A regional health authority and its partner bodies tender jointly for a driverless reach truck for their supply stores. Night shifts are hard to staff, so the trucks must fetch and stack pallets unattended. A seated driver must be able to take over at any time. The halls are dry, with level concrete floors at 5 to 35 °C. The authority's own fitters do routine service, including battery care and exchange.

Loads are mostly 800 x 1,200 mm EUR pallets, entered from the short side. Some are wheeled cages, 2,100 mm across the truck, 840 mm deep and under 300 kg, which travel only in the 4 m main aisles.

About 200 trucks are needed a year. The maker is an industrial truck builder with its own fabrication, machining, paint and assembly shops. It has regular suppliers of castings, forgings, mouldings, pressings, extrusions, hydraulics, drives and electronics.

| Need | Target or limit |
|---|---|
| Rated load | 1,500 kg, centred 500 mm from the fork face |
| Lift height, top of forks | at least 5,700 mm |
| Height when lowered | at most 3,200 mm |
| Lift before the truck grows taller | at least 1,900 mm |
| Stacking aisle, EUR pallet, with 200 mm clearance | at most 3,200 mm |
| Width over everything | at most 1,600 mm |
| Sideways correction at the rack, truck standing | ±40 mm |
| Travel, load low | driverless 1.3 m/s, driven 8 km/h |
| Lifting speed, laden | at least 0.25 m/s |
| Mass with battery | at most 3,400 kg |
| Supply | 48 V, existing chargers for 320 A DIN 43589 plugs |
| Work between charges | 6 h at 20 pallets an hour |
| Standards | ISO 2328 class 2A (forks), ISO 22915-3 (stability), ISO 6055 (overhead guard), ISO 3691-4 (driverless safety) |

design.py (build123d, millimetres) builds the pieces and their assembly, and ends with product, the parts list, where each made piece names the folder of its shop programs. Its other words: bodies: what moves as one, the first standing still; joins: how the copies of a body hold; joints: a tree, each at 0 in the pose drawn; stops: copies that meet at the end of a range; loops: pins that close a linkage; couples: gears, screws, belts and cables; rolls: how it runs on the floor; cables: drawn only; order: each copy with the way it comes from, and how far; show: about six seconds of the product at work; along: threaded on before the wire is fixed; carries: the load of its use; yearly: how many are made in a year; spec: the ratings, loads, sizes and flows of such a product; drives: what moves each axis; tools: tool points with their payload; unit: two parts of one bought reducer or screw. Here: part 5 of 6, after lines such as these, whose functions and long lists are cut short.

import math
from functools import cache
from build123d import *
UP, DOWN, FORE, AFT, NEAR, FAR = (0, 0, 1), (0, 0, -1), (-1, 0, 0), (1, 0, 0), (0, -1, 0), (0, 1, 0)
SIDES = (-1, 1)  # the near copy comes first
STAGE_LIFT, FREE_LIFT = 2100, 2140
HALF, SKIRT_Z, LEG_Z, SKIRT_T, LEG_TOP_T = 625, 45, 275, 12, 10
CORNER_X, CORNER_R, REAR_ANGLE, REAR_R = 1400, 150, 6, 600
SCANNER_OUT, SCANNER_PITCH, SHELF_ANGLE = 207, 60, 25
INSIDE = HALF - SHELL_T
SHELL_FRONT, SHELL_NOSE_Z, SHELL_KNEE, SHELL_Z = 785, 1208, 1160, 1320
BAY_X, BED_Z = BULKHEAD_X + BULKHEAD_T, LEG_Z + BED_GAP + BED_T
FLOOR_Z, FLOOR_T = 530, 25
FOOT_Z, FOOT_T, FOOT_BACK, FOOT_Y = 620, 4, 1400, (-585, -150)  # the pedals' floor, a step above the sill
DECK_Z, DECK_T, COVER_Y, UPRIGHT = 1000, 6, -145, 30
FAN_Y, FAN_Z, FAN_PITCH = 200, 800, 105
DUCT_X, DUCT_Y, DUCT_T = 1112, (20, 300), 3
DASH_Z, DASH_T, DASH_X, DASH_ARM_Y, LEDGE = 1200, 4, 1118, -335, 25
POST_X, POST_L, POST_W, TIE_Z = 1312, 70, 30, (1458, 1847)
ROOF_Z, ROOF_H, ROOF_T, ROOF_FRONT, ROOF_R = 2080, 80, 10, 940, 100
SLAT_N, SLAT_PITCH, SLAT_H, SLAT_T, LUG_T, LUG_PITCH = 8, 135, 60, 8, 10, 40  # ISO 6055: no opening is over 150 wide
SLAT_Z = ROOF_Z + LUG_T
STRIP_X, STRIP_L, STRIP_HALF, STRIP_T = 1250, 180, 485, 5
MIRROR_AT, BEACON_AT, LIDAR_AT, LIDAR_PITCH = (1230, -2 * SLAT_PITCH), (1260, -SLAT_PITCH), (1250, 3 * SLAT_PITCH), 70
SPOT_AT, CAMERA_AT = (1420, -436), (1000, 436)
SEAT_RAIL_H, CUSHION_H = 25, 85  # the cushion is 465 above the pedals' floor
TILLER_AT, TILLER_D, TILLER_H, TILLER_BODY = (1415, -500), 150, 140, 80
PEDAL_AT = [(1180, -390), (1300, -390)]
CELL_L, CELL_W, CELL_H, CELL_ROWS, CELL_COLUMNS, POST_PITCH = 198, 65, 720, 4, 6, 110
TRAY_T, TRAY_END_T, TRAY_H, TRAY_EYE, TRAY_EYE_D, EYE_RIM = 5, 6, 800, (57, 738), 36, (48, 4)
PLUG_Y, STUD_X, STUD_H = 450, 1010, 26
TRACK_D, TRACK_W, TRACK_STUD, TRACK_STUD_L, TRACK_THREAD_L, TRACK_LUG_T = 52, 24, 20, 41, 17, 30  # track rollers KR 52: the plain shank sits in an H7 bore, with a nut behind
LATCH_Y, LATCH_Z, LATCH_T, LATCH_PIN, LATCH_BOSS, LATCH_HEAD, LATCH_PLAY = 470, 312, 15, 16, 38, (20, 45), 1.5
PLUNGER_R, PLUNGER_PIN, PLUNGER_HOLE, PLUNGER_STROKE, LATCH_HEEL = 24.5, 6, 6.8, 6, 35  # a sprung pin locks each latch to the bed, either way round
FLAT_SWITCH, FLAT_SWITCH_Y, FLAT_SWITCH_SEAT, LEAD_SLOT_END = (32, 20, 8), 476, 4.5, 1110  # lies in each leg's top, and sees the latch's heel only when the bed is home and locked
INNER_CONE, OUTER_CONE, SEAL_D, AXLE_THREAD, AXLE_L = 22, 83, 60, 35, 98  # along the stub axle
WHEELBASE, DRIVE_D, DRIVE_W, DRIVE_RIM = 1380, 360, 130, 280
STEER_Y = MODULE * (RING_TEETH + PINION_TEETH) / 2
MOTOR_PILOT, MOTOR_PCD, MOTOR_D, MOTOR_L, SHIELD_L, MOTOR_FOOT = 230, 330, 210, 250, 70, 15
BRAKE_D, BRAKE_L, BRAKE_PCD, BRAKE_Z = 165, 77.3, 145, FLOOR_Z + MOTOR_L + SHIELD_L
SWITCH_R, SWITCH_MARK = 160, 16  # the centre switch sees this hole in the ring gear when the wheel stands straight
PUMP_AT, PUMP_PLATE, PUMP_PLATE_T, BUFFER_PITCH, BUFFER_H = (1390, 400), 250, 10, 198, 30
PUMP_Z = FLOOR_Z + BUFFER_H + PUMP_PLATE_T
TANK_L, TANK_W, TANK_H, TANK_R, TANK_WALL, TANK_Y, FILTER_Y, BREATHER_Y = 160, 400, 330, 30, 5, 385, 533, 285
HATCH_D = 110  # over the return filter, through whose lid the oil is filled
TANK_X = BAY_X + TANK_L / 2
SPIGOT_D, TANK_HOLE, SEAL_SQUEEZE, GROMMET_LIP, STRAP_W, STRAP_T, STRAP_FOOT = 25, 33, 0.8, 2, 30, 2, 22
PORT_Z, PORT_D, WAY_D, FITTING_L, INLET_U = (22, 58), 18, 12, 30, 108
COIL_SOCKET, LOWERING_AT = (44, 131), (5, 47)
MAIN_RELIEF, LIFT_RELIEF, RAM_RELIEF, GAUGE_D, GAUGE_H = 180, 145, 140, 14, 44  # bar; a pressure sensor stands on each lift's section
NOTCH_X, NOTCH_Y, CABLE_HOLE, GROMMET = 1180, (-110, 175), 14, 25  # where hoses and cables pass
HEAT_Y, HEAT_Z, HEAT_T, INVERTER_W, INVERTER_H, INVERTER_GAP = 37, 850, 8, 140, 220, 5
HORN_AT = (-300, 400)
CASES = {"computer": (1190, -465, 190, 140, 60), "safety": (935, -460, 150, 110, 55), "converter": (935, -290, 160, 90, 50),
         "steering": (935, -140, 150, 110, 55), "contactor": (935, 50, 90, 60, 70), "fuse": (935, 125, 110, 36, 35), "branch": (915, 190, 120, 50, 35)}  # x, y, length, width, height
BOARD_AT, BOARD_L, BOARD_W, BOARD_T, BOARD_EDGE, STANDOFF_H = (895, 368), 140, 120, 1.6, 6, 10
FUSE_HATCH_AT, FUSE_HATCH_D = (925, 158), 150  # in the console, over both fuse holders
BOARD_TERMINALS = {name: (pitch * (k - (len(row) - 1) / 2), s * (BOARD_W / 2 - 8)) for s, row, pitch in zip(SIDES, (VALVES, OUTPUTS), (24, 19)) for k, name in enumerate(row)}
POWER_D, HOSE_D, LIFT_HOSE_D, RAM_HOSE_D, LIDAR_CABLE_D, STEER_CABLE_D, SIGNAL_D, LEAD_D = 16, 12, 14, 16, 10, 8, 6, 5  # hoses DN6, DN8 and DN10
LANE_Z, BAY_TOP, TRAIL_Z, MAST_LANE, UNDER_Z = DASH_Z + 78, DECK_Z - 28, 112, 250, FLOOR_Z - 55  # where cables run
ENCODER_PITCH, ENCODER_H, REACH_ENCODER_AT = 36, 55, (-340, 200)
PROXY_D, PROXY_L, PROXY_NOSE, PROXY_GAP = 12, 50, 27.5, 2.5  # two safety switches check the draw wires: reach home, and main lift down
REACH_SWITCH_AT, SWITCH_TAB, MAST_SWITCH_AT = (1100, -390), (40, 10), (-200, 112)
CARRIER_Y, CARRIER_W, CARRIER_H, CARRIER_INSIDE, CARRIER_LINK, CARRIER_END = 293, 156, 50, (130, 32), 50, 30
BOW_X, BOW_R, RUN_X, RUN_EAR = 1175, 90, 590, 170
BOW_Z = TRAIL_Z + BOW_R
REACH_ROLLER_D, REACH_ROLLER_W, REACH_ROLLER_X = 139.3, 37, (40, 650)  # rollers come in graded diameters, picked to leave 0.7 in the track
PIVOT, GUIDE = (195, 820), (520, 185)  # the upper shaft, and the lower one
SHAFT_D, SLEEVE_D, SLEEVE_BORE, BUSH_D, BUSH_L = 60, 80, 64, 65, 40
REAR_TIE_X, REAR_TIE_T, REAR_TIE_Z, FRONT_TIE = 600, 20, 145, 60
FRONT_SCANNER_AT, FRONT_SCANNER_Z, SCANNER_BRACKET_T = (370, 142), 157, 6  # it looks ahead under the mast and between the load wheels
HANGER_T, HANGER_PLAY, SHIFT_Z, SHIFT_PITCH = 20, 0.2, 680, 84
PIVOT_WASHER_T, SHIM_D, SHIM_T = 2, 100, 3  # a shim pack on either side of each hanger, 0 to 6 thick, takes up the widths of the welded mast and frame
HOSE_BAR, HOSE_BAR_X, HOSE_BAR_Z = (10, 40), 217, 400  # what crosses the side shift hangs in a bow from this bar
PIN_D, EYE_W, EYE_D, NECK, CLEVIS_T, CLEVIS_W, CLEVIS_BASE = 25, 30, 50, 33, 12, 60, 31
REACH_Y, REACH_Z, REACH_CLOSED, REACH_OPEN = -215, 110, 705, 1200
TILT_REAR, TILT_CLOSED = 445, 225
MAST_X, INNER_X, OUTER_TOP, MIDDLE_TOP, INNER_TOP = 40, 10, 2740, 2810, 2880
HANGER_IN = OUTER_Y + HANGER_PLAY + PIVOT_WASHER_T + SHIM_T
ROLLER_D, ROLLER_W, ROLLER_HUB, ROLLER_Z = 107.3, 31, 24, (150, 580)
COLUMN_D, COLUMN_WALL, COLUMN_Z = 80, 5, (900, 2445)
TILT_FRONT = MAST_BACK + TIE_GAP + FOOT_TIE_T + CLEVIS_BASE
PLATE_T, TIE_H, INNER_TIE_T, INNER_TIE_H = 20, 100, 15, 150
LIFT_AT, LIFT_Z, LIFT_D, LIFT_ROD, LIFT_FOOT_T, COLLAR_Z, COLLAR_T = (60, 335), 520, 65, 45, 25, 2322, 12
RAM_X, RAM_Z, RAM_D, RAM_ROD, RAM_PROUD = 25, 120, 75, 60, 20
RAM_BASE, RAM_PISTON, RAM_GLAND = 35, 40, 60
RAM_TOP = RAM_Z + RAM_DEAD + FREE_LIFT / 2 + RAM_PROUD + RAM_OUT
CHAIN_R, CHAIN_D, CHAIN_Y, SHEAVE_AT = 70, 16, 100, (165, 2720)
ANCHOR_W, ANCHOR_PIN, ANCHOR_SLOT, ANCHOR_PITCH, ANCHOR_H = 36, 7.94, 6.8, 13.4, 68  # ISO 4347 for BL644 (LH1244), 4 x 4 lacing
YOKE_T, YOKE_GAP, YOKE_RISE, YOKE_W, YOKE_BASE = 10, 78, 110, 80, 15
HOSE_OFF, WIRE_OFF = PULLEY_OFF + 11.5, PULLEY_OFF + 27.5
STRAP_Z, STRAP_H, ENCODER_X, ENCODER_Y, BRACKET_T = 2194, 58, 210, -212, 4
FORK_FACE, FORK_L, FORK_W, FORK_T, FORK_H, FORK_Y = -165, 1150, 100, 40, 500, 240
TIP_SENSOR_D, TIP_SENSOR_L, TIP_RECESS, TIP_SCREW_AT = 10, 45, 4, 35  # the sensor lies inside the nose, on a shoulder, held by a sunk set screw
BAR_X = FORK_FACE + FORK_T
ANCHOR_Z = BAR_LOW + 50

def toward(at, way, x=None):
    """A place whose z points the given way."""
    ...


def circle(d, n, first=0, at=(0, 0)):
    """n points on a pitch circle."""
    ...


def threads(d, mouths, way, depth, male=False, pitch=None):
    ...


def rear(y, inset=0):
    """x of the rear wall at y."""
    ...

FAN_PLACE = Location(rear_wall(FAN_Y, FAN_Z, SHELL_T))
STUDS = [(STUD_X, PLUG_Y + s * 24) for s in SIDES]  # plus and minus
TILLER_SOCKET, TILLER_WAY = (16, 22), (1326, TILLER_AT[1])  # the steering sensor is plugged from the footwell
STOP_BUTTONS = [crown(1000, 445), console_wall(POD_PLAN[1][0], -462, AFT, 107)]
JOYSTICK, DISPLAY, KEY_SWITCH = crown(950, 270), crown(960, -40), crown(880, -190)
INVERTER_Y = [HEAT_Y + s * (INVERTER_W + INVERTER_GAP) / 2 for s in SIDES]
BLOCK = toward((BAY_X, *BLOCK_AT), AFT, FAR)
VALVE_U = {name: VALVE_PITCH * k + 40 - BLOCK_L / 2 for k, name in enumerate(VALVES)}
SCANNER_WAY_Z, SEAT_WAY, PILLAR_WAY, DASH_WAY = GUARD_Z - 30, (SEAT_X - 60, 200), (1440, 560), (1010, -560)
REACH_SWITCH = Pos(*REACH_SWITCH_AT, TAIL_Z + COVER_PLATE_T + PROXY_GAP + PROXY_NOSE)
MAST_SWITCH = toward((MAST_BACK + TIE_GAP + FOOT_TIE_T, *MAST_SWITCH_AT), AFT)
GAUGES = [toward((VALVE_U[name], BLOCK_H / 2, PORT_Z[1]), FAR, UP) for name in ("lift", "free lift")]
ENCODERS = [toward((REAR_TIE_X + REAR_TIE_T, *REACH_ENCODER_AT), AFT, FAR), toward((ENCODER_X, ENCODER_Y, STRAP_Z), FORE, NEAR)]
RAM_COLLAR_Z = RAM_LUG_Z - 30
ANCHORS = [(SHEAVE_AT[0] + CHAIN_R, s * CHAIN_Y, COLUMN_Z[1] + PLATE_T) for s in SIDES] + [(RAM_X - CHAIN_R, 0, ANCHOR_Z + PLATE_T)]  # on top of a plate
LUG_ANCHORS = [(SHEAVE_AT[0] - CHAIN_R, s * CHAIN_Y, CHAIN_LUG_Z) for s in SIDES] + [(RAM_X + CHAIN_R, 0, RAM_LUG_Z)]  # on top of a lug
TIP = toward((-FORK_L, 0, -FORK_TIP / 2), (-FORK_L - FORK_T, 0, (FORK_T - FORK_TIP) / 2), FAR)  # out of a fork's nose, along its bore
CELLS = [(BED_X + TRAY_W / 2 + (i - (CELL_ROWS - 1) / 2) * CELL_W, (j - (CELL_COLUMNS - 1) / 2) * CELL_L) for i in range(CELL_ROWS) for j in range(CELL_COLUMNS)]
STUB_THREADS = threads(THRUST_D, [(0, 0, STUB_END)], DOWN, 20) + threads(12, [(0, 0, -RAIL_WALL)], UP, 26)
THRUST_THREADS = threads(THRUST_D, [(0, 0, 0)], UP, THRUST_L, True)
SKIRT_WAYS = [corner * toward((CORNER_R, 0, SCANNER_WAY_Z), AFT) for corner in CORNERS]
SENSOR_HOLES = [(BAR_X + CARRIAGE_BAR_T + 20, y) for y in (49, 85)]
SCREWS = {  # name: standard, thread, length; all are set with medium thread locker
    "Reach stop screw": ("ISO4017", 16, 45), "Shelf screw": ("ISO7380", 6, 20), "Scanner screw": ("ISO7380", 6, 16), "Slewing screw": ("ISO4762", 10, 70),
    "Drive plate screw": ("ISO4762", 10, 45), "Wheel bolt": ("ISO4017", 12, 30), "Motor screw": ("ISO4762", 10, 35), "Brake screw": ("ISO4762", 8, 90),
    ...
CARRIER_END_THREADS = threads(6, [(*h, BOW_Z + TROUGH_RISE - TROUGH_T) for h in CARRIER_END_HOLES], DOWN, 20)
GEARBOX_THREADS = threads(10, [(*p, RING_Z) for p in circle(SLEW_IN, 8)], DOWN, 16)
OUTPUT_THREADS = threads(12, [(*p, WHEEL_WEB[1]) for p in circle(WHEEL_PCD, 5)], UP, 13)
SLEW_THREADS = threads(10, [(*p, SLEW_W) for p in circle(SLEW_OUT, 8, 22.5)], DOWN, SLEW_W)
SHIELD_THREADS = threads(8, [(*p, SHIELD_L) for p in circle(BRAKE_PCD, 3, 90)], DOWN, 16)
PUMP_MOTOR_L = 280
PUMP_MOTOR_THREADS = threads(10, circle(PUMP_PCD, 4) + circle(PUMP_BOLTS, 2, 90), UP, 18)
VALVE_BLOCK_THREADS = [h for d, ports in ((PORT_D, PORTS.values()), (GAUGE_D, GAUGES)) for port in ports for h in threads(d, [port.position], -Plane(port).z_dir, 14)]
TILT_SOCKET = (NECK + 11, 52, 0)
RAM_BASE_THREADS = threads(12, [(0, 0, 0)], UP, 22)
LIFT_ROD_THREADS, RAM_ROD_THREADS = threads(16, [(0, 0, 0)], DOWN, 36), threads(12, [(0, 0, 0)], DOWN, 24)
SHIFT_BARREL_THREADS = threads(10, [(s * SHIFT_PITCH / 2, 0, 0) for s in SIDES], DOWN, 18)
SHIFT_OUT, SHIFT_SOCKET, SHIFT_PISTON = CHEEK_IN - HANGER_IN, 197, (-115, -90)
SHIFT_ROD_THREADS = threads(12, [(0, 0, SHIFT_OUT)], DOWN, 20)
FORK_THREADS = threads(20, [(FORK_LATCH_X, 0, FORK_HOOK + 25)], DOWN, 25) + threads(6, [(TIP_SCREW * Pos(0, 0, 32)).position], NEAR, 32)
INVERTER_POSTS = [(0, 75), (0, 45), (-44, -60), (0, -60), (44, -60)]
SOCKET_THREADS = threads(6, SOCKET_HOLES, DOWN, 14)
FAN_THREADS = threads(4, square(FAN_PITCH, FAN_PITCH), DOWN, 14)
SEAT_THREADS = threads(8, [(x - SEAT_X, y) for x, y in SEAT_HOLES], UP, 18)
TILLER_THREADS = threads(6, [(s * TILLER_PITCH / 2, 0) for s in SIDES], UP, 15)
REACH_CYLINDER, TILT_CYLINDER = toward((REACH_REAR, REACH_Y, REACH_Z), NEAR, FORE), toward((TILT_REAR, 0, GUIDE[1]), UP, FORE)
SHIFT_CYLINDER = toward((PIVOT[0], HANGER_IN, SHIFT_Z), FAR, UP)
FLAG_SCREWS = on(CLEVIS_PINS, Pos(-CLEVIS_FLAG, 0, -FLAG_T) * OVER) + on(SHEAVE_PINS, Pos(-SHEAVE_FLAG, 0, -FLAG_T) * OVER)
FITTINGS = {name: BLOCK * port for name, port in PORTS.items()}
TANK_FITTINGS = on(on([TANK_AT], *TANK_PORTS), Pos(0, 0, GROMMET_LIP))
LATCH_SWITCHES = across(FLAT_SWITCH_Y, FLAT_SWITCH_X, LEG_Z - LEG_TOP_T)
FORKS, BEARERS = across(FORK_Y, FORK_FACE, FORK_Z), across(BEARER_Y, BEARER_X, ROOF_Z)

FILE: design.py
# ---------------------------------------------------------------- cables, hoses and chains
# Each is tied to the body that holds it; ties, lugs and hose ferrules are left off
HANGS = None


def rounded(corners):
    """Points and headings along a line of corners (body, point, radius)."""
    ways = [(b[1] - a[1]).normalized() for a, b in zip(corners, corners[1:])]
    through = [(*corners[0][:2], ways[0])]
    for (body, corner, r), before, after in zip(corners[1:], ways, ways[1:]):
        half = math.radians(before.get_angle(after)) / 2
        back, middle = r * math.tan(half), corner + (after - before) * (r * math.tan(half) * math.tan(half / 2) / (2 * math.sin(half)) if half else 0)
        through += [(body, corner - before * back, before), *[(body, middle, (before + after).normalized())] * (r in (CHAIN_R, BOW_R)), (body, corner + after * back, after)]
    through.append((*corners[-1][:2], ways[-1]))
    return [p for p, last in zip(through, [None] + through) if not last or (p[1] - last[1]).dot(p[2]) > 0.5]


def cable(d, *stops, finish="black rubber"):
    """A cable through corners (x, y, z) or (x, y, z, radius). A name says which body holds the corners after it; at HANGS it is free."""
    body, runs = "frame", [[]]
    for stop in stops:
        if stop is HANGS:
            runs.append([])
        elif isinstance(stop, str):
            body = stop
        else:
            x, y, z, r = (*stop, 3.3 * d)[:4]
            runs[-1].append((body, Vector(x, y, z), r))
    return {"d": d, "finish": finish, "through": [[body, [round(v, 2) for v in point], [round(v, 4) for v in way]] for run in runs for body, point, way in rounded(run)]}


def out_of(place, start, run):
    """The first two corners of a cable that leaves a fitting along its z."""
    return [(place * Pos(0, 0, z)).position for z in (start, start + run)]


def socket(name, k):
    """Out of one of a controller's three sockets."""
    x, y, _, wide, _ = CASES[name]
    x, y = x + 40 * (k // 3 - 1) + 8 * (k % 3 - 1), y + wide / 2 + 12
    run = 28 if name == "steering" else 22
    return [(x, y, DASH_Z + 22), (x, y + run, DASH_Z + 22), (x, y + run, LANE_Z)]


def post(name, side):
    x, y, length, _, high = CASES[name]
    return (x + side * length / 4, y, DASH_Z + high + 14 + POWER_D / 2)


def terminal(name):
    """Out of a terminal of the valve driver board."""
    x, y = (a + b for a, b in zip(BOARD_AT, BOARD_TERMINALS[name]))
    return [(x, y, DASH_Z + STANDOFF_H + BOARD_T), (x, y, LANE_Z + 12)]


def duct(k, *source):
    """From a source under the console, along its own lane and down the duct."""
    x, y, z = BAY_X + 13 + 13 * (k % 2), DUCT_Y[0] + 20 + 12 * (k // 2), DASH_Z + 70 + 3.5 * (k // 2)
    last = Vector(source[-1])
    arm = [(DASH_X + 10, min(last.Y, -400), LANE_Z + 12)] if last.X > DASH_X + 50 else []
    return [*source, *arm, (x, (arm[0][1] if arm else last.Y) + math.copysign(45, y - last.Y), z), (x, y, z), (x, y, BAY_TOP)]


def riser(k, z):
    """Down through the notch in the drive plate."""
    x, y = 1134 + 8 * (k // 2), NOTCH_Y[0] + 7 + 8 * (k % 2)
    return [(x + 20, 20, BAY_TOP), (x, y, BAY_TOP), (x, y, z)]


CARRIED = {"bus": SIGNAL_D, ("lift", 0): LIFT_HOSE_D, "mast switch": LEAD_D, ("free lift", 0): RAM_HOSE_D, ("tilt", 0): HOSE_D, ("tilt", 1): HOSE_D, "scanner": SIGNAL_D,
           ("shift", 0): HOSE_D, ("lift", 1): LIFT_HOSE_D, ("shift", 1): HOSE_D}


def carried(line, source, turn_x, y):
    """From the motor bay through the energy chain, side by side, and across the reach carriage to y."""
    k, drop, gap = list(CARRIED).index(line), BAY_X + PORT_Z[0], (CARRIER_INSIDE[0] - sum(CARRIED.values())) / (len(CARRIED) + 1)
    offset = sum(list(CARRIED.values())[:k]) + CARRIED[line] / 2
    lane = CARRIER_Y - CARRIER_INSIDE[0] / 2 + gap * (k + 1) + offset
    z, (x0, y0, _) = BOW_Z + BOW_R + 103 + offset, source[-1]
    return [*source, (x0, y0, z), (drop, NOTCH_Y[1], z), (drop, lane, z), (drop, lane, BOW_Z + BOW_R), "chain bow", *[(BOW_X + BOW_R, lane, BOW_Z - s * BOW_R, BOW_R) for s in SIDES],
            "reach carriage", (turn_x, lane, TRAIL_Z), (turn_x, y, TRAIL_Z)]


def hose(line, turn_x, y, *rest):
    """From a port of the valve block to the reach carriage, and on."""
    return cable(CARRIED[line], *carried(line, out_of(FITTINGS[line], FITTING_L, 0)[:1], turn_x, y), *rest)


def bow(d, x, y, z=TRAIL_Z + 18, level=20):
    """Across the side shift: from the last tie on the reach carriage, a free quarter bow up to the hose bar. It is 25 or more longer than its chord, which full shift lengthens by 5 at most."""
    return [(x + level, y, z), (x, y, z), HANGS, "shift frame", (HOSE_BAR_X + d / 2, y, HOSE_BAR_Z)]


def tilt_bow(s):
    """Across the tilt: round the hanger to a tie close under the pivot, then a free quarter bow down to the lift cylinder's port."""
    top, port, x, y = PIVOT[1] - 68, LIFT_Z + RAM_BASE / 2, LIFT_AT[0] + 80, LIFT_AT[1]
    return [(MAST_LANE + 22, s * (y - 80), top), (MAST_LANE + 22, s * (y + 15), top), (PIVOT[0] + 28, s * (y + 15), top), HANGS,
            "outer mast", (x, s * y, port + 48), (x, s * y, port), (LIFT_AT[0] + LIFT_D / 2, s * y, port)]


def back_down(d, y, to_y, rise):
    """Over the hose bar, and down again beside it."""
    return [(HOSE_BAR_X + d / 2, v, HOSE_BAR_Z + rise) for v in (y, to_y)]


def tip_lead(fork, s, y):
    """Through the blade, and along under the lower bar to the pallet sensor."""
    sensor, heel = [(fork * TIP * Pos(0, 0, -z)).position for z in (TIP_RECESS + TIP_SENSOR_L, FORK_L + FORK_T + 22)]
    return cable(LEAD_D, "fork carriage", sensor, heel, (heel.X, y + s * 65, heel.Z), (BAR_X + 50, y + s * 25, heel.Z), (BAR_X + 50, y, heel.Z))

def reeved(y):
    """From the outer mast over the sheave, down to the inner mast."""
    x, top = ANCHORS[0][0], SHEAVE_AT[1] + CHAIN_R
    return ["middle mast", (x, y, top, CHAIN_R), (x - 2 * CHAIN_R, y, top, CHAIN_R), "inner mast"]


def over_ram(y):
    top = RAM_TOP + YOKE_RISE + CHAIN_R
    return ["ram", (RAM_X + CHAIN_R, y, top, CHAIN_R), (RAM_X - CHAIN_R, y, top, CHAIN_R), "fork carriage"]


POLE_Z, POST_TOP, PLUG_Z = BED_Z + TRAY_T + CELL_H - 8, BAY_X + HEAT_T + 66, DASH_Z - DASH_T - 34
POLES = [(x, y + s * POST_PITCH / 2, POLE_Z + POWER_D / 2) for row in range(CELL_ROWS) for way in [SIDES[row % 2]]
         for x, y in CELLS[row * CELL_COLUMNS:(row + 1) * CELL_COLUMNS][::way] for s in (-way, way)]
BUS = [[(POST_TOP + POWER_D / 2, y + u, HEAT_Z + v) for y in INVERTER_Y] for u, v in INVERTER_POSTS[:2]]
PHASES = [[(y + u, HEAT_Z + v) for u, v in INVERTER_POSTS[2:]] for y in INVERTER_Y]
SIGNALS = [(POST_TOP + 2, y, HEAT_Z + 8) for y in INVERTER_Y]
TERMINAL_X, TERMINAL_Y, TERMINAL_DOWN = MOTOR_D / 2 + 36, (-32, 0, 32), 32
COILS = {name: (BLOCK * Pos(u, *COIL_SOCKET)).position for name, u in VALVE_U.items()}
KEY_LEADS = [out_of(KEY_SWITCH * toward((0, 0, -38), way), 9.5, 30) for way in (FAR, AFT, NEAR)]
PLUS, MINUS = [(*p, DASH_Z + STUD_H + POWER_D / 2) for p in STUDS]
TILT_LEADS = [out_of(TILT_CYLINDER * toward(Vector(TILT_SOCKET) + Vector(0, 0, z), FAR), 0, 26 - z) for z in (-4, 4)]
SHIFT_LEADS = [out_of(SHIFT_CYLINDER * toward((z, 0, -SHIFT_SOCKET), DOWN), 0, 40) for z in (-5, 5)]
RAM_LEADS = [[(RAM_X + x, y, RAM_Z + RAM_BASE / 2) for y in (RAM_D / 2 - 8, 85)] for x in (-4, 4)]
POST_EDGE, SIDE_Y, ROOF_LANE = POST_X - POST_L / 2 - 6, -HALF - 6, ROOF_Z - 2
SIDE_LOOP = [(1274, 1240), (1304, 1120), (1304, 985), (1205, 912), (1090, 935), (955, 1058)]
SENSOR_TOP, SENSOR_SIDES = (RAM_X - CHAIN_R, WIRE_OFF, ANCHOR_Z), [y + s * 14 for (_, y), s in zip(SENSOR_HOLES, SIDES)]
FUSE_Y, BANJO_Z = CASES["fuse"][1], GUIDE[1] + 44
STRAIGHT_Z = SHEAVE_AT[1] - STAGE_LIFT - 115  # hose and cable run straight down to here, well under their pulleys at full lift
CHAIN_X, CHAIN_END = LUG_ANCHORS[0][0], Vector(0, 0, ANCHOR_H)
RED, ORANGE = "red rubber", "orange rubber"

CABLES = [
    # battery: 24 cells in series, its plug, the fuse and the contactor
    *[cable(POWER_D, "battery", a, b) for a, b in zip(POLES[1::2], POLES[2::2])],
    cable(POWER_D, "battery", POLES[0], (1010, 520, 1040), (1010, 470, 1098), (940, 470, 1098), "frame", (700, 500, 1098), (700, PLUG_Y - 20, PLUG_Z), (772, PLUG_Y - 20, PLUG_Z)),
    cable(POWER_D, "battery", POLES[-1], (940, 567, 1098), "frame", (700, 567, 1098), (700, PLUG_Y + 20, PLUG_Z), (772, PLUG_Y + 20, PLUG_Z)),
    *[cable(POWER_D, (950, y, PLUG_Z), (x, y, PLUG_Z), finish=finish) for (x, y), finish in zip(STUDS, (RED, "black rubber"))],
    cable(POWER_D, PLUS, (1020, 330, 1257), (1020, FUSE_Y, 1257), post("fuse", 1), finish=RED),
    cable(POWER_D, post("fuse", -1), (*post("contactor", -1)[:2], post("contactor", -1)[2] + 3), finish=RED),
    cable(POWER_D, post("contactor", 1), (1088, 232, 1291), (1088, 232, BUS[0][1][2]), (BUS[0][1][0], 195, BUS[0][1][2]), BUS[0][1], finish=RED),
    cable(POWER_D, MINUS, (1066, 420, 1250), (1088, 258, 1262), (1088, 258, BUS[1][1][2]), (BUS[1][1][0], 215, BUS[1][1][2]), BUS[1][1]),
    cable(POWER_D, *BUS[0], finish=RED), cable(POWER_D, *BUS[1]),
    # motors: three phases each
    *[cable(HOSE_D, (POST_TOP, y, z), (POST_TOP + 20, y, z), (WHEELBASE - TERMINAL_X - 20, v, low), (WHEELBASE - TERMINAL_X, v, low), finish=ORANGE)
      for (y, z), v in zip(PHASES[0], TERMINAL_Y) for low in [FLOOR_Z + MOTOR_L - TERMINAL_DOWN]],
    *[cable(HOSE_D, (POST_TOP + 6, y, z), (POST_TOP + 6, y, low), (x, 180, low), (x, PUMP_AT[1] + v, low), (x, PUMP_AT[1] + v, PUMP_Z + PUMP_MOTOR_L - TERMINAL_DOWN), finish=ORANGE)
      for (y, z), v, low in zip(PHASES[1], TERMINAL_Y[::-1], (700, 718, 736)) for x in [PUMP_AT[0] - TERMINAL_X - 6]],
    cable(STEER_CABLE_D, *duct(24, *socket("steering", 8)), (1270, STEER_Y, BAY_TOP), (1270, STEER_Y, FLOOR_Z + 230), (WHEELBASE - 54, STEER_Y, FLOOR_Z + 230), finish=ORANGE),
    cable(SIGNAL_D, *duct(23, *socket("steering", 7)), (WHEELBASE, STEER_Y, BAY_TOP), (WHEELBASE, STEER_Y, FLOOR_Z + 315)),
    cable(LEAD_D, SIGNALS[0], (1200, INVERTER_Y[0], SIGNALS[0][2]), (1215, 0, BRAKE_Z - 35), (WHEELBASE - MOTOR_D / 2 - 24, 0, BRAKE_Z - 35)),
    # 48 V and 24 V to the controllers, and the CAN bus between them
    cable(SIGNAL_D, *socket("branch", 3), (850, 215, LANE_Z), (860, FUSE_Y, DASH_Z + 44), (901, FUSE_Y, DASH_Z + 44), finish=RED),
    cable(SIGNAL_D, *socket("branch", 5), (925, 110, LANE_Z + 20), (post("contactor", 1)[0], 50, DASH_Z + 87), finish=RED),
    cable(SIGNAL_D, *socket("branch", 2), (860, 220, LANE_Z), (860, socket("steering", 0)[-1][1] + 70, LANE_Z), *socket("steering", 5)[::-1], finish=RED),
    cable(SIGNAL_D, *socket("branch", 0), (845, 220, LANE_Z), (850, -60, LANE_Z + 15), *KEY_LEADS[0][::-1], finish=RED),
    cable(SIGNAL_D, *KEY_LEADS[1], (*socket("converter", 7)[-1][:2], LANE_Z + 35), *socket("converter", 7)[1::-1], finish=RED),
    cable(LEAD_D, *KEY_LEADS[2], (*socket("safety", 0)[-1][:2], LANE_Z + 30), *socket("safety", 0)[1::-1]),
    cable(LEAD_D, *duct(6, *out_of(KEY_SWITCH, -47, -22)), (1170, INVERTER_Y[1] + 15, BAY_TOP), (1170, INVERTER_Y[1] + 15, SIGNALS[1][2]), Vector(SIGNALS[1]) + Vector(0, 15, 0), finish=RED),
    *[cable(SIGNAL_D, *socket(name, k), (x, 60, LANE_Z + 22), (x, 380, 1270), (x + 10, MINUS[1], z), (STUD_X + 7, MINUS[1], z))
      for name, k, x, z in [("converter", 8, 1044, DASH_Z + 15), ("steering", 6, 1036, DASH_Z + 22)]],
    *[cable(LEAD_D, *socket(a, j), *socket(b, k)[::-1]) for a, j, b, k in [("converter", 3, "safety", 0), ("converter", 6, "computer", 0), ("safety", 8, "computer", 1), ("safety", 1, "steering", 1)]],
    cable(SIGNAL_D, *socket("safety", 7), (1028, -300, LANE_Z + 12), (1028, 350, LANE_Z + 12), *terminal("supply")[::-1]),
    cable(LEAD_D, *socket("computer", 4), (1100, -385, LANE_Z + 20), (1060, -300, LANE_Z + 20), (1050, 335, LANE_Z + 20), *terminal("bus")[::-1]),
    cable(LEAD_D, *terminal("contactor"), (990, 320, LANE_Z), (1040, 50, LANE_Z), (1040, 50, DASH_Z + 30), (980, 50, DASH_Z + 30)),
    cable(SIGNAL_D, *duct(0, *socket("safety", 6)), (1180, 60, BAY_TOP), (1180, INVERTER_Y[0] + 15, SIGNALS[0][2]), Vector(SIGNALS[0]) + Vector(0, 15, 0)),
    cable(SIGNAL_D, *[Vector(SIGNALS[k]) + Vector(x, -15, 0) for k, x in ((0, 0), (0, 30), (1, 30), (1, 0))]),
    # controls
    cable(LEAD_D, *out_of(STOP_BUTTONS[0], -47, -20), (1045, 390, 1275), (1055, 300, 1305), (1045, -200, 1310), *socket("safety", 2)[::-1]),
    cable(LEAD_D, *out_of(STOP_BUTTONS[1], -47, -16), (1430, -445, 1298), (1330, -445, 1298), (1100, -430, LANE_Z + 32), *socket("safety", 3)[::-1]),
    cable(LEAD_D, *out_of(JOYSTICK, -40, -22), (1040, 200, 1290), (1052, -200, 1318), (1070, -385, 1318), *socket("computer", 2)[::-1]),
    cable(LEAD_D, *out_of(DISPLAY, -16, -24), (1090, -400, 1310), *socket("computer", 3)[::-1]),
    cable(LEAD_D, (*TILLER_AT, DASH_Z - TILLER_SOCKET[1]), (*TILLER_AT, DASH_Z - 50), (*TILLER_WAY, DASH_Z - 50), (*TILLER_WAY, LANE_Z + 24), (1280, TILLER_AT[1], LANE_Z + 24), (1090, -400, LANE_Z + 24), *socket("steering", 4)[::-1]),
    # outputs of the valve driver board
    *[cable(LEAD_D, *duct(1 + k, *terminal(name)), (coil.X, coil.Y, BAY_TOP), coil) for k, (name, coil) in enumerate(COILS.items())],
    cable(LEAD_D, *duct(7, *terminal("brake")), (1240, 0, BAY_TOP), (1240, 0, BRAKE_Z + 55), (WHEELBASE - BRAKE_D / 2, 0, BRAKE_Z + 55)),
    cable(LEAD_D, *duct(8, *terminal("horn")), *riser(4, HORN_AT[1]), (1160, HORN_AT[0], HORN_AT[1]), (BAY_X + 44, *HORN_AT)),
    cable(LEAD_D, *duct(22, *terminal("fan")), *out_of(FAN_PLACE * toward((0, 60, -20), FAR), 0, BAY_TOP - FAN_Z - 60)[::-1]),
    # inputs of the safety controller
    cable(LEAD_D, *duct(9, *socket("steering", 3)), (1222, -70, BAY_TOP), (1222, -70, FLOOR_Z + 45), (WHEELBASE - SWITCH_R, 0, FLOOR_Z + 45), (WHEELBASE - SWITCH_R, 0, FLOOR_Z + 20)),
    *[cable(LEAD_D, *duct(10 + k, *socket("safety", 4)), *riser(5 + k, UNDER_Z), (1155, -200, UNDER_Z), (*p, UNDER_Z), (*p, FOOT_Z)) for k, p in enumerate(PEDAL_AT)],
    cable(LEAD_D, *duct(21, *socket("safety", 5)), (*SEAT_WAY, BAY_TOP), (*SEAT_WAY, DECK_Z + SEAT_RAIL_H)),
    *[cable(SIGNAL_D, *duct(12 + k, *socket("safety", 5)), *riser(7 + k, UNDER_Z - 12), (1100, 540 * s, UNDER_Z - 12 * (3 + s)), (*tuple(inside)[:2], UNDER_Z - 40), inside, scanner)
      for k, s in enumerate(SIDES) for scanner, inside in [out_of(SKIRT_WAYS[k], SCANNER_OUT - 50 - CORNER_R, -55)]],
    cable(SIGNAL_D, *carried("scanner", [*duct(15, *socket("safety", 5)), *riser(2, 0)[:2]], 455, FRONT_SCANNER_AT[1]), (FRONT_SCANNER_AT[0] + 50, FRONT_SCANNER_AT[1], TRAIL_Z)),
    *[cable(LEAD_D, *duct(k, *socket("safety", 4)), (bend.X, bend.Y, BAY_TOP), bend, plug) for k, gauge in zip((16, 20), GAUGES) for plug, bend in [out_of(BLOCK * gauge * toward((0, 0, GAUGE_H - 8), AFT), 18, 45)]],
    *[cable(LEAD_D, *duct(25 + k, *socket("safety", 3)), *riser(9 + 2 * k, z), (1145, s * 200, z), (LEAD_SLOT_END - 12, end.Y, z), (LEAD_SLOT_END - 12, end.Y, end.Z), end)
      for k, (s, switch) in enumerate(zip(SIDES, LATCH_SWITCHES)) for z, end in [(UNDER_Z - 30, (switch * Pos(FLAT_SWITCH[0] / 2, 0, FLAT_SWITCH[2] / 2)).position)]],
    cable(LEAD_D, *duct(27, *socket("safety", 2)), *riser(1, UNDER_Z + 10), (*REACH_SWITCH_AT, UNDER_Z + 10), out_of(REACH_SWITCH, PROXY_L - PROXY_NOSE, 0)[0]),
    cable(LEAD_D, *carried("mast switch", [*duct(28, *socket("safety", 2)), *riser(0, 0)[:2]], 541, -150), *bow(LEAD_D, 430, -150), *back_down(LEAD_D, -150, MAST_SWITCH_AT[0], 150),
          (HOSE_BAR_X + LEAD_D / 2, MAST_SWITCH_AT[0], HOSE_BAR_Z), HANGS, "outer mast", (TILT_FRONT + 12, MAST_SWITCH_AT[0] + 60, MAST_SWITCH_AT[1] + 20), *out_of(MAST_SWITCH, PROXY_L - PROXY_NOSE, 20)[::-1]),
    # the roof: the navigation laser's cable runs down the post and along the side, the others inside the pillar
    cable(LIDAR_CABLE_D, (*LIDAR_AT, SLAT_Z + SLAT_H + STRIP_T), (*LIDAR_AT, ROOF_LANE), (1345, 280, ROOF_LANE), (1345, -340, ROOF_LANE), (POST_EDGE - 4, -520, ROOF_LANE - 10), (POST_EDGE, -INSIDE + 14, ROOF_LANE - 50), (POST_EDGE, -INSIDE + 14, SHELL_Z + 100),
          (POST_EDGE, SIDE_Y - 1, SHELL_Z + 30), *[(x, SIDE_Y, z, 130) for x, z in SIDE_LOOP], (905, SIDE_Y + 6, 1088), (870, -INSIDE + 8, 1100), (870, -INSIDE + 8, 1150), (*DASH_WAY, 1150), (*DASH_WAY, DASH_Z + 40), (1060, -510, DASH_Z + 35), (1095, -510, DASH_Z + 35)),
    *[cable(LEAD_D, *duct(17 + k, *socket("computer", 6 + k)), (1250, 330, BAY_TOP), (x, y, BAY_TOP), (x, y, ROOF_Z + 4), (x, 480, ROOF_Z + 4), *way)
      for k, way in enumerate([[(1330, BEACON_AT[1], ROOF_Z + 4), (BEACON_AT[0] + 22, BEACON_AT[1], ROOF_Z + 4), (BEACON_AT[0] + 22, BEACON_AT[1], SLAT_Z + SLAT_H + STRIP_T)],
                               [(SPOT_AT[0], SPOT_AT[1] + 90, ROOF_Z + 4), (SPOT_AT[0], SPOT_AT[1] + 50, ROOF_Z - 14), (SPOT_AT[0], SPOT_AT[1] + 13, ROOF_Z - 14)],
                               [(1120, CAMERA_AT[1], ROOF_Z + 4), (1080, CAMERA_AT[1], ROOF_Z - 14), (CAMERA_AT[0] + 32, CAMERA_AT[1], ROOF_Z - 14)]]) for x, y in [circle(8, 3, 0, PILLAR_WAY)[k]]],
    # the safety controller's CAN bus and 24 V go on from node to node: reach, tilt, shift, lift, free lift, pallet sensor, the forks' tips; the draw wires
    cable(SIGNAL_D, *carried("bus", [*duct(14, *socket("safety", 8)), *riser(3, 0)[:2]], RUN_X - 22, -85), (REAR_TIE_X + 60, -85, TRAIL_Z), *out_of(ENCODERS[0] * toward((30, 8, 40), AFT), 0, 225)[::-1]),
    cable(SIGNAL_D, "reach carriage", *out_of(ENCODERS[0] * toward((30, -8, 20), AFT), 0, 205), (REAR_TIE_X + 40, -116, TRAIL_Z + 18), *bow(SIGNAL_D, 430, -116), *back_down(SIGNAL_D, -116, -76, 60),
          (HOSE_BAR_X + SIGNAL_D / 2, -76, GUIDE[1] + 20), "tilt barrel", *TILT_LEADS[0][::-1]),
    cable(SIGNAL_D, "tilt barrel", *TILT_LEADS[1], "shift frame", *[(HOSE_BAR_X + SIGNAL_D / 2, -64, z) for z in (GUIDE[1] + 28, SHIFT_Z - 80)], *SHIFT_LEADS[0][::-1]),
    cable(SIGNAL_D, "shift frame", *SHIFT_LEADS[1], (MAST_LANE + 5, 0, SHIFT_Z + 50), "outer mast", (MAST_LANE + 5, -190, 1100), (MAST_LANE, -170, STRAP_Z - 120),
          (ENCODER_X - 25, -152, STRAP_Z - 70), *out_of(ENCODERS[1] * toward((-30, -8, 25), FORE), 0, 30)[::-1]),
    cable(SIGNAL_D, "outer mast", *out_of(ENCODERS[1] * toward((-30, 8, 25), FORE), 0, 30), (ENCODER_X - 25, -152, COLUMN_Z[1] - 8), (ENCODER_X - 25, 60, COLUMN_Z[1] - 8), (ANCHORS[0][0], CHAIN_Y + WIRE_OFF, COLUMN_Z[1] - 70),
          (ANCHORS[0][0], CHAIN_Y + WIRE_OFF, COLUMN_Z[1] + PLATE_T), *reeved(CHAIN_Y + WIRE_OFF), (CHAIN_X, CHAIN_Y + WIRE_OFF, STRAIGHT_Z), (CHAIN_X - 5, 128, STRAIGHT_Z - 40), (68, 105, STRAIGHT_Z - 80), (RAM_X, 85, STRAIGHT_Z - 170), *RAM_LEADS[0][::-1]),
    cable(SIGNAL_D, "inner mast", *RAM_LEADS[1], (45, 70, 470), (RAM_X + CHAIN_R, WIRE_OFF, 600), (RAM_X + CHAIN_R, WIRE_OFF, RAM_COLLAR_Z), *over_ram(WIRE_OFF), SENSOR_TOP),
    *[tip_lead(*lead) for lead in zip(FORKS, SIDES, SENSOR_SIDES)],
    cable(1, "reach carriage", (ENCODERS[0] * Pos(0, 0, ENCODER_H + 4)).position, "frame", (rear(REACH_ENCODER_AT[0], SKIRT_T), *REACH_ENCODER_AT), finish="steel"),
    cable(1, "outer mast", (ENCODERS[1] * Pos(0, 40, ENCODER_H / 2)).position, "middle mast", (ENCODER_X - ENCODER_H / 2, ENCODER_Y, MIDDLE_TOP), finish="steel"),
    # oil: from the tank through the pump to the valves, and back through the filter
    cable(SPIGOT_D, out_of(TANK_FITTINGS[2], 45, 0)[0], (TANK_X, TANK_Y, 350), (*PUMP_AT, 350), (*PUMP_AT, PUMP_Z - 127)),
    cable(RAM_HOSE_D, (PUMP_AT[0] - 64, PUMP_AT[1], PUMP_Z - 92), (1250, PUMP_AT[1], PUMP_Z - 92), (1160, 260, 440), *out_of(FITTINGS["pump"], FITTING_L, 130)[::-1]),
    cable(RAM_HOSE_D, *out_of(FITTINGS["tank"], FITTING_L, 60), (1204, 160, 925), (1200, 330, 925), *out_of(TANK_FITTINGS[0] * toward((0, -58, 24), NEAR), 0, 47)[::-1]),
    # to both lift cylinders and, over the near pulley, to the free lift cylinder
    *[hose(("lift", k), turn_x, y, *bow(LIFT_HOSE_D, x, y, z), (HOSE_BAR_X + LIFT_HOSE_D / 2, y, 480), *tilt_bow(s))
      for k, (s, turn_x, y, x, z) in enumerate([(-1, 552, -172, 430, 130), (1, 424, 226, 358, 148)])],
    hose(("free lift", 0), 528, -CHAIN_Y - HOSE_OFF, *bow(RAM_HOSE_D, 430, -CHAIN_Y - HOSE_OFF), *[(x, -CHAIN_Y - HOSE_OFF, z) for x, z in ((HOSE_BAR_X + RAM_HOSE_D / 2, 480), (MAST_LANE, 640), (MAST_LANE, 900))],
         "outer mast", (ANCHORS[0][0], -CHAIN_Y - HOSE_OFF, 1100), (ANCHORS[0][0], -CHAIN_Y - HOSE_OFF, COLUMN_Z[1]), *reeved(-CHAIN_Y - HOSE_OFF), (CHAIN_X, -CHAIN_Y - HOSE_OFF, STRAIGHT_Z),
         (68, -108, STRAIGHT_Z - 60), (RAM_X, -85, STRAIGHT_Z - 150), (RAM_X, -95, RAM_Z + RAM_BASE / 2), (RAM_X, -RAM_D / 2, RAM_Z + RAM_BASE / 2)),
    # to the reach, tilt and shift cylinders
    *[cable(HOSE_D, *out_of(FITTINGS["reach", k], FITTING_L, 234 - 20 * k), (1150, -120, 336 + 20 * k), (1150, y, 336 + 20 * k), (x, y, 336 + 20 * k), (x, y, REACH_Z), "reach barrel",
            *out_of(REACH_CYLINDER * Pos(port, 0, 0), 40, REACH_Y - 40 - y)[::-1]) for k, (port, x, y) in enumerate([(NECK + 24, 1270, -302), (REACH_CLOSED - NECK - 94, 1240, -320)])],
    *[hose(("tilt", k), turn_x, y, *bow(HOSE_D, 370, y, GUIDE[1], 60), *back_down(HOSE_D, y, down_y, rise), "tilt barrel", corner, port + (corner - port).normalized() * 12)
      for k, (turn_x, y, down_y, rise, x) in enumerate([(500, 140, 55, 80, 154), (484, 160, -45, 100, NECK + 24)])
      for corner, port in [(Vector(HOSE_BAR_X + HOSE_D / 2, down_y, BANJO_Z), Vector(TILT_REAR - x, 0, BANJO_Z))]],
    *[hose(("shift", k), turn_x, y, *bow(HOSE_D, turn_x - 66, y, 148), (HOSE_BAR_X + HOSE_D / 2, y, 470), (PIVOT[0] + 27, port, 590), (PIVOT[0] + 27, port, SHIFT_Z - 10))
      for k, (turn_x, y, port) in enumerate([(438, 212, HANGER_IN - 165), (410, 240, HANGER_IN - 40)])],
    # leaf chains BL644, 98 kN, are drawn as round cords
    *[cable(CHAIN_D, "outer mast", Vector(a) + CHAIN_END, *reeved(a[1]), Vector(b) + CHAIN_END, finish="blackened steel") for a, b in zip(ANCHORS[:2], LUG_ANCHORS)],
    cable(CHAIN_D, "inner mast", Vector(LUG_ANCHORS[2]) + CHAIN_END, *over_ram(0), Vector(ANCHORS[2]) + CHAIN_END, finish="blackened steel"),
]


# ---------------------------------------------------------------- product
def n(name, first=1, last=None):
    """Copies of a piece: the first so many, or from one number to another."""
    return [f"{name}-{k}" for k in (range(first, last + 1) if last else range(1, first + 1))]


def firsts(*names):
    return [f"{name}-1" for name in names]


def made(material, finish, *names, **more):
    return {name: {"folder": name.lower().replace(" ", "_"), "material": material, "finish": finish, **more} for name in names}


def unit(bought, material, finish, grams, holes=None, **more):
    return {"bought": bought, "material": material, "finish": finish, "grams": grams, **({"threads": holes} if holes else {}), **more}


def joined(how, copy, *others):
    return [[copy, other, how] for other in others]


def paired(how, these, those):
    return [[a, b, how] for a, b in zip(these, those)]


def put(copies, way, travel=400):
    return {"put": [copies] if isinstance(copies, str) else copies, "from": [round(v, 6) for v in way], "travel": travel}


def led(copies, *moves):
    return {"put": [copies] if isinstance(copies, str) else copies, "path": [[round(v, 4) for v in move] for move in moves]}


def start(*copies):
    return {"put": list(copies)}


def group(name, *steps):
    return {"group": name, "steps": list(steps)}


def axial(copies, places, travel=100, sign=1):
    """Each copy comes in along the z of its place."""
    return [put(copy, Plane(place).z_dir * sign, travel) for copy, place in zip(copies, places)]


def outward(copies, travel=400):
    """The near half of the copies come from the near side, the others from the far side."""
    return [put(copies[:len(copies) // 2], NEAR, travel), put(copies[len(copies) // 2:], FAR, travel)]


def rollers(first, kind, number):
    """Stubs, rollers, circlips and side thrust screws of one stage."""
    stubs, clips, thrusts, locks = (n(name, first, first + 3) for name in ("Roller stub", "Roller circlip", "Thrust screw", "Lock screw"))
    return [*outward(stubs, 100), *outward(n(kind, number, number + 3), 100), *outward(clips, 100), *outward(thrusts, 50), *outward(locks[::-1], 50)]


def guides(first, kind, number):
    """The same, as copies."""
    return [*n(kind, number, number + 3), *[c for name in ("Roller stub", "Roller circlip", "Thrust screw", "Lock screw") for c in n(name, first, first + 3)]]


def load_wheel(k):
    out, back = (0, SIDES[k - 1], 0), (0, -SIDES[k - 1], 0)
    return [group(f"load wheel {k}", start(f"Load wheel hub-{k}"), put(f"Load tyre-{k}", out, 150), put([f"Bearing cup-{2 * k - 1}", f"Bearing cone-{2 * k - 1}"], back, 100),
                  put(f"Hub seal-{k}", back, 100), put([f"Bearing cup-{2 * k}", f"Bearing cone-{2 * k}"], out, 100)),
            put(f"@load wheel {k}", out, 200), *[put(f"{name}-{k}", out, 100) for name in ("Axle washer", "Axle nut", "Hub cap")]]


def flag_pin(kind, k, screw_number, *moves):
    """A pin with its flag welded on, and the screw that keeps it."""
    way = Plane(FLAG_SCREWS[screw_number - 1]).z_dir
    return [group(f"{kind} pin {k}", start(f"{kind} pin-{k}"), put(f"{kind} flag-{k}", way, 20)), led(f"@{kind} pin {k}", way * (102 if kind == "Sheave" else 70), *moves), led(f"Flag screw-{screw_number}", way * 20, *moves)]


def sheave_set(k, way):
    return [group(f"sheave {k}", start(f"Sheave-{k}"), put(f"Sheave bush-{k}", FAR, 60)), put(f"@sheave {k}", way, 300), put(f"Hose pulley-{k}", way, 300), *flag_pin("Sheave", k, 4 + k, Vector(way) * 400)]


def anchored(anchors, first, last, travel=100):
    """Anchors between their nuts."""
    nuts = n("Anchor nut", first, last)
    return [put(nuts[1::2], UP, 40), put(anchors, UP, travel), put(nuts[::2], DOWN, 40)]


def mouth(outlet):
    return [round(v, 2) for v in (outlet * Pos(0, 0, FITTING_L - 3)).position]


def hinge(name, base, moves, point, axis, **more):
    return {"name": name, "type": "hinge", "on": base, "moves": moves, "at": list(point), "axis": list(axis), **more}


def slide(name, base, moves, point, axis, low, high, **more):
    return {"name": name, "type": "slide", "on": base, "moves": moves, "at": list(point), "axis": list(axis), "range": [low, high], **more}


S355, S235, DC01, C45 = "structural steel S355", "mild steel S235", "steel DC01", "steel C45"
GREY, CREAM, MAROON, BLACK, DARK = "#bcc1ba paint", "#cfc9b4 paint", "#4a1624 paint", "#141516 paint", "#2c2d30 plastic"
GEARBOX = "helical-bevel wheel gearbox 20:1 for reach trucks, 1100 N m driving, 1600 braking, oil filled"
TRACTION = "AC traction motor 48 V 5 kW, 20 N m rated, 60 peak, with speed sensor"
STEERING = "steering gear motor 48 V 0.6 kW, planetary reducer 45:1, absolute encoder"
PUMP_MOTOR = "AC pump motor 48 V 11 kW S3, SAE A flange"
BRAKE = "spring-applied brake 60 N m, 24 V, bore 30, 165 x 77.3, flange"
SLEWING = "sealed four-point slewing bearing 160 x 295 x 35"
TAPER = "single-row bearing with tapered rollers, ISO 355 3DB, bore 45"
CYLINDERS = {"reach": "hydraulic cylinder 50/30 x 500, eye ends for 25 mm pins, 180 bar", "tilt": "hydraulic cylinder 63/35 x 76, eye ends for 25 mm pins, two-channel CANopen Safety stroke sensor, 180 bar",
             "shift": "hydraulic cylinder 40/25 x 100, head flange, stroke sensor, 180 bar", "lift": "hydraulic lift cylinder, 45 ram x 2100, with hose-burst valve, 200 bar",
             "free": "hydraulic lift cylinder, 60 ram x 1070, with hose-burst valve and two-channel CANopen Safety stroke sensor, 200 bar"}
TILLER = f"steering sensor 24 V with friction brake, socket underneath and {TILLER_D} mm wheel"
PLUNGER = f"spring-loaded indexing plunger M10, pin {PLUNGER_PIN}, with knob"
CARRIER = f"energy chain, {CARRIER_INSIDE[0]} x {CARRIER_INSIDE[1]} inside, bend radius {BOW_R}, with end brackets"
VALVE_BANK = ("sectional forklift valve, 40 l/min, 210 bar: five proportional sections, two coils 24 V 12 W each, pilot-operated seat valves on all ports, "
              f"main lift section relieved at {LIFT_RELIEF} bar, free lift section at {RAM_RELIEF} bar, both with gauge ports, pressure-compensated lowering, counterbalance on tilt, lowering by hand")
CAGE_UNIT = "transport cage 2100 x 840 x 1185 of 50 mm square tube, on four castors"
BUSH = ("mild steel strip with sintered bronze and PTFE lining", "tin-plated steel")
CLIP = ("spring steel", "blackened steel")

PIECES = {
    **made(S355, GREY, "Leg rail", "Leg side", "Leg top", "Leg end", "Leg floor", "Seam plate", "Wheel hood", "Stub axle", "Skirt", "Tip pad", "Bulkhead", "Drive plate", "Reach stop", "Reach gusset", "Roof frame", "Roof seat"),
    **made(S235, CREAM, "Near shell", "Far shell", "Dash plate", "Dash ledge", "Tiller plate", "Console tab"),
    **made(DC01, MAROON, "Near kick band", "Far kick band", "Rear panel"),
    **made(DC01, CREAM, "Motor cover"),
    **made(S235, "#94978f paint", "Guard post", "Pillar plate", "Pillar front", "Pillar cap", "Grab handle"),
    **made(S355, "#94978f paint", "Roof bearer"),
    **made(S235, GREY, "Upright", "Battery stop", "Switch tab", "Wheel screen", "Scanner roof", "Scanner guard", "Scanner shelf", "Foot plate", "Hose trough", "Roof slat", "Roof strip", "Roof lug"),

    **made(S235, BLACK, "Seat deck", "Cable duct", "Battery tray", "Tray end", "Eye rim", "Battery bar", "Bed lug", "Bed guide", "Pump plate", "Scanner bracket", "Backrest side", "Backrest rail", "Backrest bar", "Head guard", "Hose bar"),
    **made(S355, BLACK, "Clevis lug", "Cheek", "Front tie", "Rear tie", "Shift sleeve", "Hanger", "Sleeve lug", "Outer rail", "Mast column", "Mast lug", "Foot spacer", "Foot tie",
           "Outer head", "Cylinder foot", "Cylinder collar", "Middle rail", "Middle tie", "Middle head", "Sheave plate", "Inner rail", "Inner tie", "Carriage stop", "Chain lug", "Ram foot", "Ram collar", "Yoke base", "Yoke plate",
           "Carriage bar", "Lower bar", "Roller plate", "Anchor plate", "Battery bed", "Guide sleeve", "Head rib", "Inner foot"),
    **made(S235, "#8d9090 paint", "Carriage cover"),
    **made(S355, BLACK, "Roller stub", threads=STUB_THREADS),
    **made(S235, "zinc steel", "Tank strap", "Encoder bracket", "Battery latch"),
    **made(S235, "blackened steel", "Clevis flag", "Sheave flag"),
    **made("cast iron", "#45403c paint", "Load wheel hub", "Wheel centre"),
    **made(S235, "#45403c paint", "Hub cap"),
    **made(C45, "blackened steel", "Clevis pin", "Sheave pin", "Sheave"),
    **made("alloy steel 42CrMo4", "steel", "Ring gear", "Steering pinion"),
    **made("hardened shaft steel", "chrome", "Shift shaft"),
    **made("phosphor bronze", "bronze", "Thrust screw", threads=THRUST_THREADS),
    **made("phosphor bronze", "bronze", "Guide pad"),
    **made("aluminium 6061-T6", "aluminium", "Heat plate"),
    **made("acetal (POM)", "black plastic", "Hose pulley"),
    **made("ABS", DARK, "Console"),
    **made("HDPE", "#e6e2cc plastic", "Oil tank"),
    **made("foam", "#101014 plastic", "Head pad"),
    **made("rubber", "black rubber", "Floor mat"),
    **made("FR4", "green", "Valve driver board"),
    **{name: {"bought": f"{kind} M{d}x{length}"} for name, (kind, d, length) in SCREWS.items()},
    "Anchor nut": {"bought": "ISO4032 M16"},
    "Keeper nut": {"bought": "ISO4032 M10"},
    "Roller nut": unit("thin hexagon nut M20x1.5, 30 across flats, 10 high", "steel", "zinc steel", 36, threads(TRACK_STUD, [(0, 0, 0)], UP, 10)),
    "Pivot washer": unit(f"bronze thrust washer {SLEEVE_D} x {SHIM_D} x {PIVOT_WASHER_T}", "phosphor bronze", "bronze", 49),
    "Pivot shim": unit(f"pack of shim rings DIN 988 {SLEEVE_D} x {SHIM_D}, picked at assembly", "steel", "steel", 66),
    "Fuse hatch": unit(f"blind grommet for a {FUSE_HATCH_D} hole in 3 mm sheet", "rubber EPDM", "black rubber", 105),
    "Axle nut": unit("slotted lock nut KM7, M35x1.5, self-locking", "steel", "zinc steel", 53, threads(AXLE_THREAD, [(0, 0, 0)], UP, 8)),
    "Axle washer": unit("support washer 35 x 58 x 3", "steel", "zinc steel", 39),
    "Panel nut": unit("hex lock nut M22x1.5, 27 across flats", "PA6", "grey plastic", 3, threads(22, [(0, 0, 0)], DOWN, 6)),
    "Standoff": unit("male-female hexagon standoff M3 x 10 + 4, 5.5 across flats, brass", "brass", "brass", 2, threads(3, [(0, 0, 0)], DOWN, DASH_T, True) + threads(3, [(0, 0, STANDOFF_H)], DOWN, 6)),
    "Pinion circlip": unit("shaft circlip DIN 471 25 x 1.2, groove 23.9 x 1.3", *CLIP, 2, flexible=True),
    "Roller circlip": unit("shaft circlip DIN 471 45 x 1.75, groove 42.5 x 1.85", *CLIP, 7.5, flexible=True),
    "Sleeve circlip": unit("shaft circlip DIN 471 80 x 2.5, groove 76.5 x 2.65", *CLIP, 27, flexible=True),
    "Key": unit("parallel key DIN 6885 A 8 x 7 x 28", "steel", "steel", 12),
    **{name: unit(f"cable grommet for a {GROMMET} hole in {t} mm plate", "rubber EPDM", "black rubber", 4) for name, t in (("Deck grommet", DECK_T), ("Dash grommet", DASH_T))},
    "Tank seal": unit("push-in tank grommet 25 in a 33 hole, 5 mm wall", "rubber NBR", "black rubber", 8),
    "Deck plug": unit(f"blind grommet for a {HATCH_D} hole in {DECK_T} mm plate", "rubber EPDM", "black rubber", 60),
    "Duct edging": unit("edge protector strip for 4 mm plate", "rubber EPDM", "black rubber", 15),
    "Cable tie": unit("cable tie 300 x 8", "PA6", "black plastic", 3, flexible=True),
    "Bearing cup": unit(TAPER, "bearing steel 100Cr6", "ground steel", 158),
    "Bearing cone": unit(TAPER, "bearing steel 100Cr6", "ground steel", 322),
    "Hub seal": unit("rotary shaft seal 60 x 85 x 8, type AS, nbr", "rubber NBR", "black rubber", 32),
    "Sleeve bush": unit("PTFE-lined plain bush ISO 3547, 60/65 x 40", *BUSH, 147),
    "Lug bush": unit("PTFE-lined plain bush ISO 3547, 80/85 x 25", *BUSH, 122),
    "Sheave bush": unit("PTFE-lined plain bush ISO 3547, 40/44 x 40", *BUSH, 79),
    "Load tyre": unit("press-on polyurethane tyre 285 x 100 - 220, on a steel band", "polyurethane on steel", "#33302c plastic", 5800),
    "Drive tyre": unit("press-on polyurethane tyre 360 x 130 - 280, on a steel band", "polyurethane on steel", "#a8683a plastic", 10800),
    "Reach roller": unit(f"sealed mast roller bearing 45 x {REACH_ROLLER_D} x 37, graded", "bearing steel 100Cr6", "steel", 3500),
    "Mast roller": unit(f"sealed mast roller bearing 45 x {ROLLER_D} x 31, graded", "bearing steel 100Cr6", "steel", 1600),
    **{name: unit(f"leaf chain anchor bolt M16 x {seat + 56} for BL644, with pin", "steel", "zinc steel", grams, threads(16, [(0, 0, 28)], DOWN, seat + 56, True))
       for name, seat, grams in (("Chain anchor", PLATE_T, 320), ("Long anchor", INNER_TIE_H, 525))},
    "Bed roller": unit("sealed track roller KR 52, stud M20x1.5", "bearing steel 100Cr6", "blackened steel", 460, threads(TRACK_STUD, [(0, 0, TRACK_THREAD_L - TRACK_STUD_L)], DOWN, TRACK_THREAD_L, True)),
    "Plunger body": unit(PLUNGER, "steel", "zinc steel", 13, threads(10, [(0, 0, 0)], DOWN, LATCH_T, True)),
    "Plunger pin": unit(PLUNGER, "stainless steel", "black plastic", 12),
    "Latch switch": unit("flat inductive safety switch 32 x 20 x 8, 24 V, two outputs", "zinc", "yellow plastic", 30),
    "Safety switch": unit("inductive safety switch M12x1, flush, 24 V, two outputs", "brass", "nickel", 35, threads(PROXY_D, [(0, 0, 0)], DOWN, PROXY_NOSE, True, 1)),
    "Pressure sensor": unit("two-channel safety pressure sensor 250 bar, 24 V, M14x1.5", "stainless steel", "steel", 80, threads(GAUGE_D, [(0, 0, 0)], DOWN, 12, True)),
    "Latch pivot": unit("shoulder screw ISO 7379, 16 x 16, M12", "steel", "blackened steel", 72, threads(12, [(0, 0, 0)], DOWN, 18, True)),
    "Fork latch": unit("sprung fork latch pin 16, body M20x1.5, with knob", "steel", "zinc steel", 150, threads(20, [(0, 0, 0)], DOWN, 24, True)),
    "Carrier end": unit(CARRIER, "PA6-GF30", "black plastic", 160, CARRIER_END_THREADS),
    "Energy chain": unit(CARRIER, "PA6-GF30", "black plastic", 900),
    "Carrier run": unit(CARRIER, "PA6-GF30", "black plastic", 750),
    "Rubber buffer": unit("rubber buffer 40 x 30, M8 steel stud and M8 steel socket", "steel, bonded to rubber NR", "black rubber", 75, threads(8, [(0, 0, 0)], DOWN, 20, True) + threads(8, [(0, 0, BUFFER_H)], DOWN, 12)),
    "Gearbox housing": unit(GEARBOX, "cast iron", "#26282a paint", 24000, GEARBOX_THREADS),
    "Gearbox input": unit(GEARBOX, "steel", "steel", 700),
    "Gearbox layshaft": unit(GEARBOX, "steel", "steel", 4200),
    "Gearbox output": unit(GEARBOX, "steel", "steel", 5200, OUTPUT_THREADS),
    "Slewing outer ring": unit(SLEWING, "bearing steel", "ground steel", 6500, SLEW_THREADS),
    "Slewing inner ring": unit(SLEWING, "bearing steel", "ground steel", 4900),
    "Traction stator": unit(TRACTION, "steel and copper", "black paint", 26000),
    "Traction end shield": unit(TRACTION, "aluminium", "aluminium", 3000, SHIELD_THREADS),
    "Traction rotor": unit(TRACTION, "steel", "steel", 13000),
    "Brake body": unit(BRAKE, "steel", "zinc steel", 6960),
    "Brake disc": unit(BRAKE, "steel hub, aluminium disc with linings", "black linings", 578),
    "Steering motor": unit(STEERING, "aluminium and steel", "aluminium", 8500),
    "Steering motor shaft": unit(STEERING, "steel", "steel", 1300),
    "Centre switch": unit("inductive switch M12x1, 24 V", "brass", "nickel", 45, threads(12, [(0, 0, 0)], DOWN, 45, True, 1)),
    "Pump motor": unit(PUMP_MOTOR, "steel and copper", "black paint", 42000, PUMP_MOTOR_THREADS),
    "Pump motor shield": unit(PUMP_MOTOR, "aluminium", "aluminium", 3000),
    "Gear pump": unit(f"gear pump 14 cm3, SAE A, with relief valve set to {MAIN_RELIEF} bar", "aluminium", "aluminium", 3400),
    "Return filter": unit("tank-top return filter 40 l/min, with filling lid, barbed stem", "aluminium", "aluminium", 650),
    "Breather": unit("tank breather, barbed stem", "PA6", "red plastic", 50),
    "Tank spigot": unit("suction spigot DN19, barbed stem", "PA6", "black plastic", 25),
    "Valve block": unit(VALVE_BANK, "cast iron", "black paint", 15000, VALVE_BLOCK_THREADS),
    "Port fitting": unit("hydraulic stud coupling M18x1.5, 12 bore, 315 bar", "steel", "zinc steel", 70, threads(PORT_D, [(0, 0, 0)], DOWN, 12, True)),
    "Reach barrel": unit(CYLINDERS["reach"], "steel", "black paint", 5846),
    "Reach rod": unit(CYLINDERS["reach"], "steel, hard chromed", "chrome", 4359),
    "Tilt barrel": unit(CYLINDERS["tilt"], "steel", "black paint", 3400),
    "Tilt rod": unit(CYLINDERS["tilt"], "steel, hard chromed", "chrome", 1800),
    "Shift barrel": unit(CYLINDERS["shift"], "steel", "black paint", 1800, SHIFT_BARREL_THREADS),
    "Shift rod": unit(CYLINDERS["shift"], "steel, hard chromed", "chrome", 1000, SHIFT_ROD_THREADS),
    "Lift barrel": unit(CYLINDERS["lift"], "steel", BLACK, 17500, RAM_BASE_THREADS),
    "Lift rod": unit(CYLINDERS["lift"], "steel tube, hard chromed", "chrome", 16000, LIFT_ROD_THREADS),
    "Free lift barrel": unit(CYLINDERS["free"], "steel", BLACK, 11500, RAM_BASE_THREADS),
    "Free lift rod": unit(CYLINDERS["free"], "steel tube, hard chromed", "chrome", 13000, RAM_ROD_THREADS),
    "Fork": unit("forged fork ISO 2328 class 2A, 1150 x 100 x 40, bored for a tip sensor", "alloy steel 42CrMo4", "#1c1f1e paint", 47800, FORK_THREADS),
    "Cell": unit("lead-acid traction cell 2 V 465 Ah, 3 PzS, 198 x 65 x 720", "PP", "#3b3d40 plastic", 24500),
    "Battery socket": unit("battery socket DIN 43589, 320 A", "PA6", "black plastic", 520, SOCKET_THREADS),
    "Battery plug": unit("battery plug DIN 43589, 320 A, keyed for 48 V", "PA6", "black plastic", 480),
    "Inverter": unit("AC motor inverter 48 V 450 A, CAN, with safe torque off, and precharge from its key input", "aluminium", "black plastic", 2900),
    "Navigation computer": unit("fanless navigation computer 24 V 40 W, with Ethernet switch and WLAN", "aluminium", "aluminium", 1900),
    "Safety controller": unit("safety controller 24 V 8 W, two channels", "PC", "yellow plastic", 600),
    "Converter": unit("isolated converter 48 V to 24 V, 500 W", "aluminium", "aluminium", 1100),
    "Steering controller": unit("steering motor controller 48 V 70 A, CAN", "aluminium", "black plastic", 900),
    "Main contactor": unit("sealed main contactor 48 V 400 A, coil 24 V", "PA6", "black plastic", 900),
    "Main fuse": unit("enclosed fuse 315 A in its holder", "bakelite", "grey plastic", 220),
    "Branch fuses": unit("sealed fuse box 58 V, with a 15 A and a 50 A fuse", "PA6", "grey plastic", 160),
    "Horn": unit("disc horn 24 V, M8 stud", "steel", "zinc steel", 260, threads(8, [(0, 0, 0)], DOWN, 11, True)),
    "Fan": unit("fan 120 x 38, 24 V 6 W", "PBT", "black plastic", 260, FAN_THREADS),
    "Pedal": unit("floor pedal with Hall sensor, 24 V", "PA6", "black plastic", 520),
    "Seat": unit("forklift seat with back extension and seat switch", "foam and vinyl on steel", "#0e1116 plastic", 16000, SEAT_THREADS),
    "Steering sensor": unit(TILLER, "aluminium", "black plastic", 750, TILLER_THREADS),
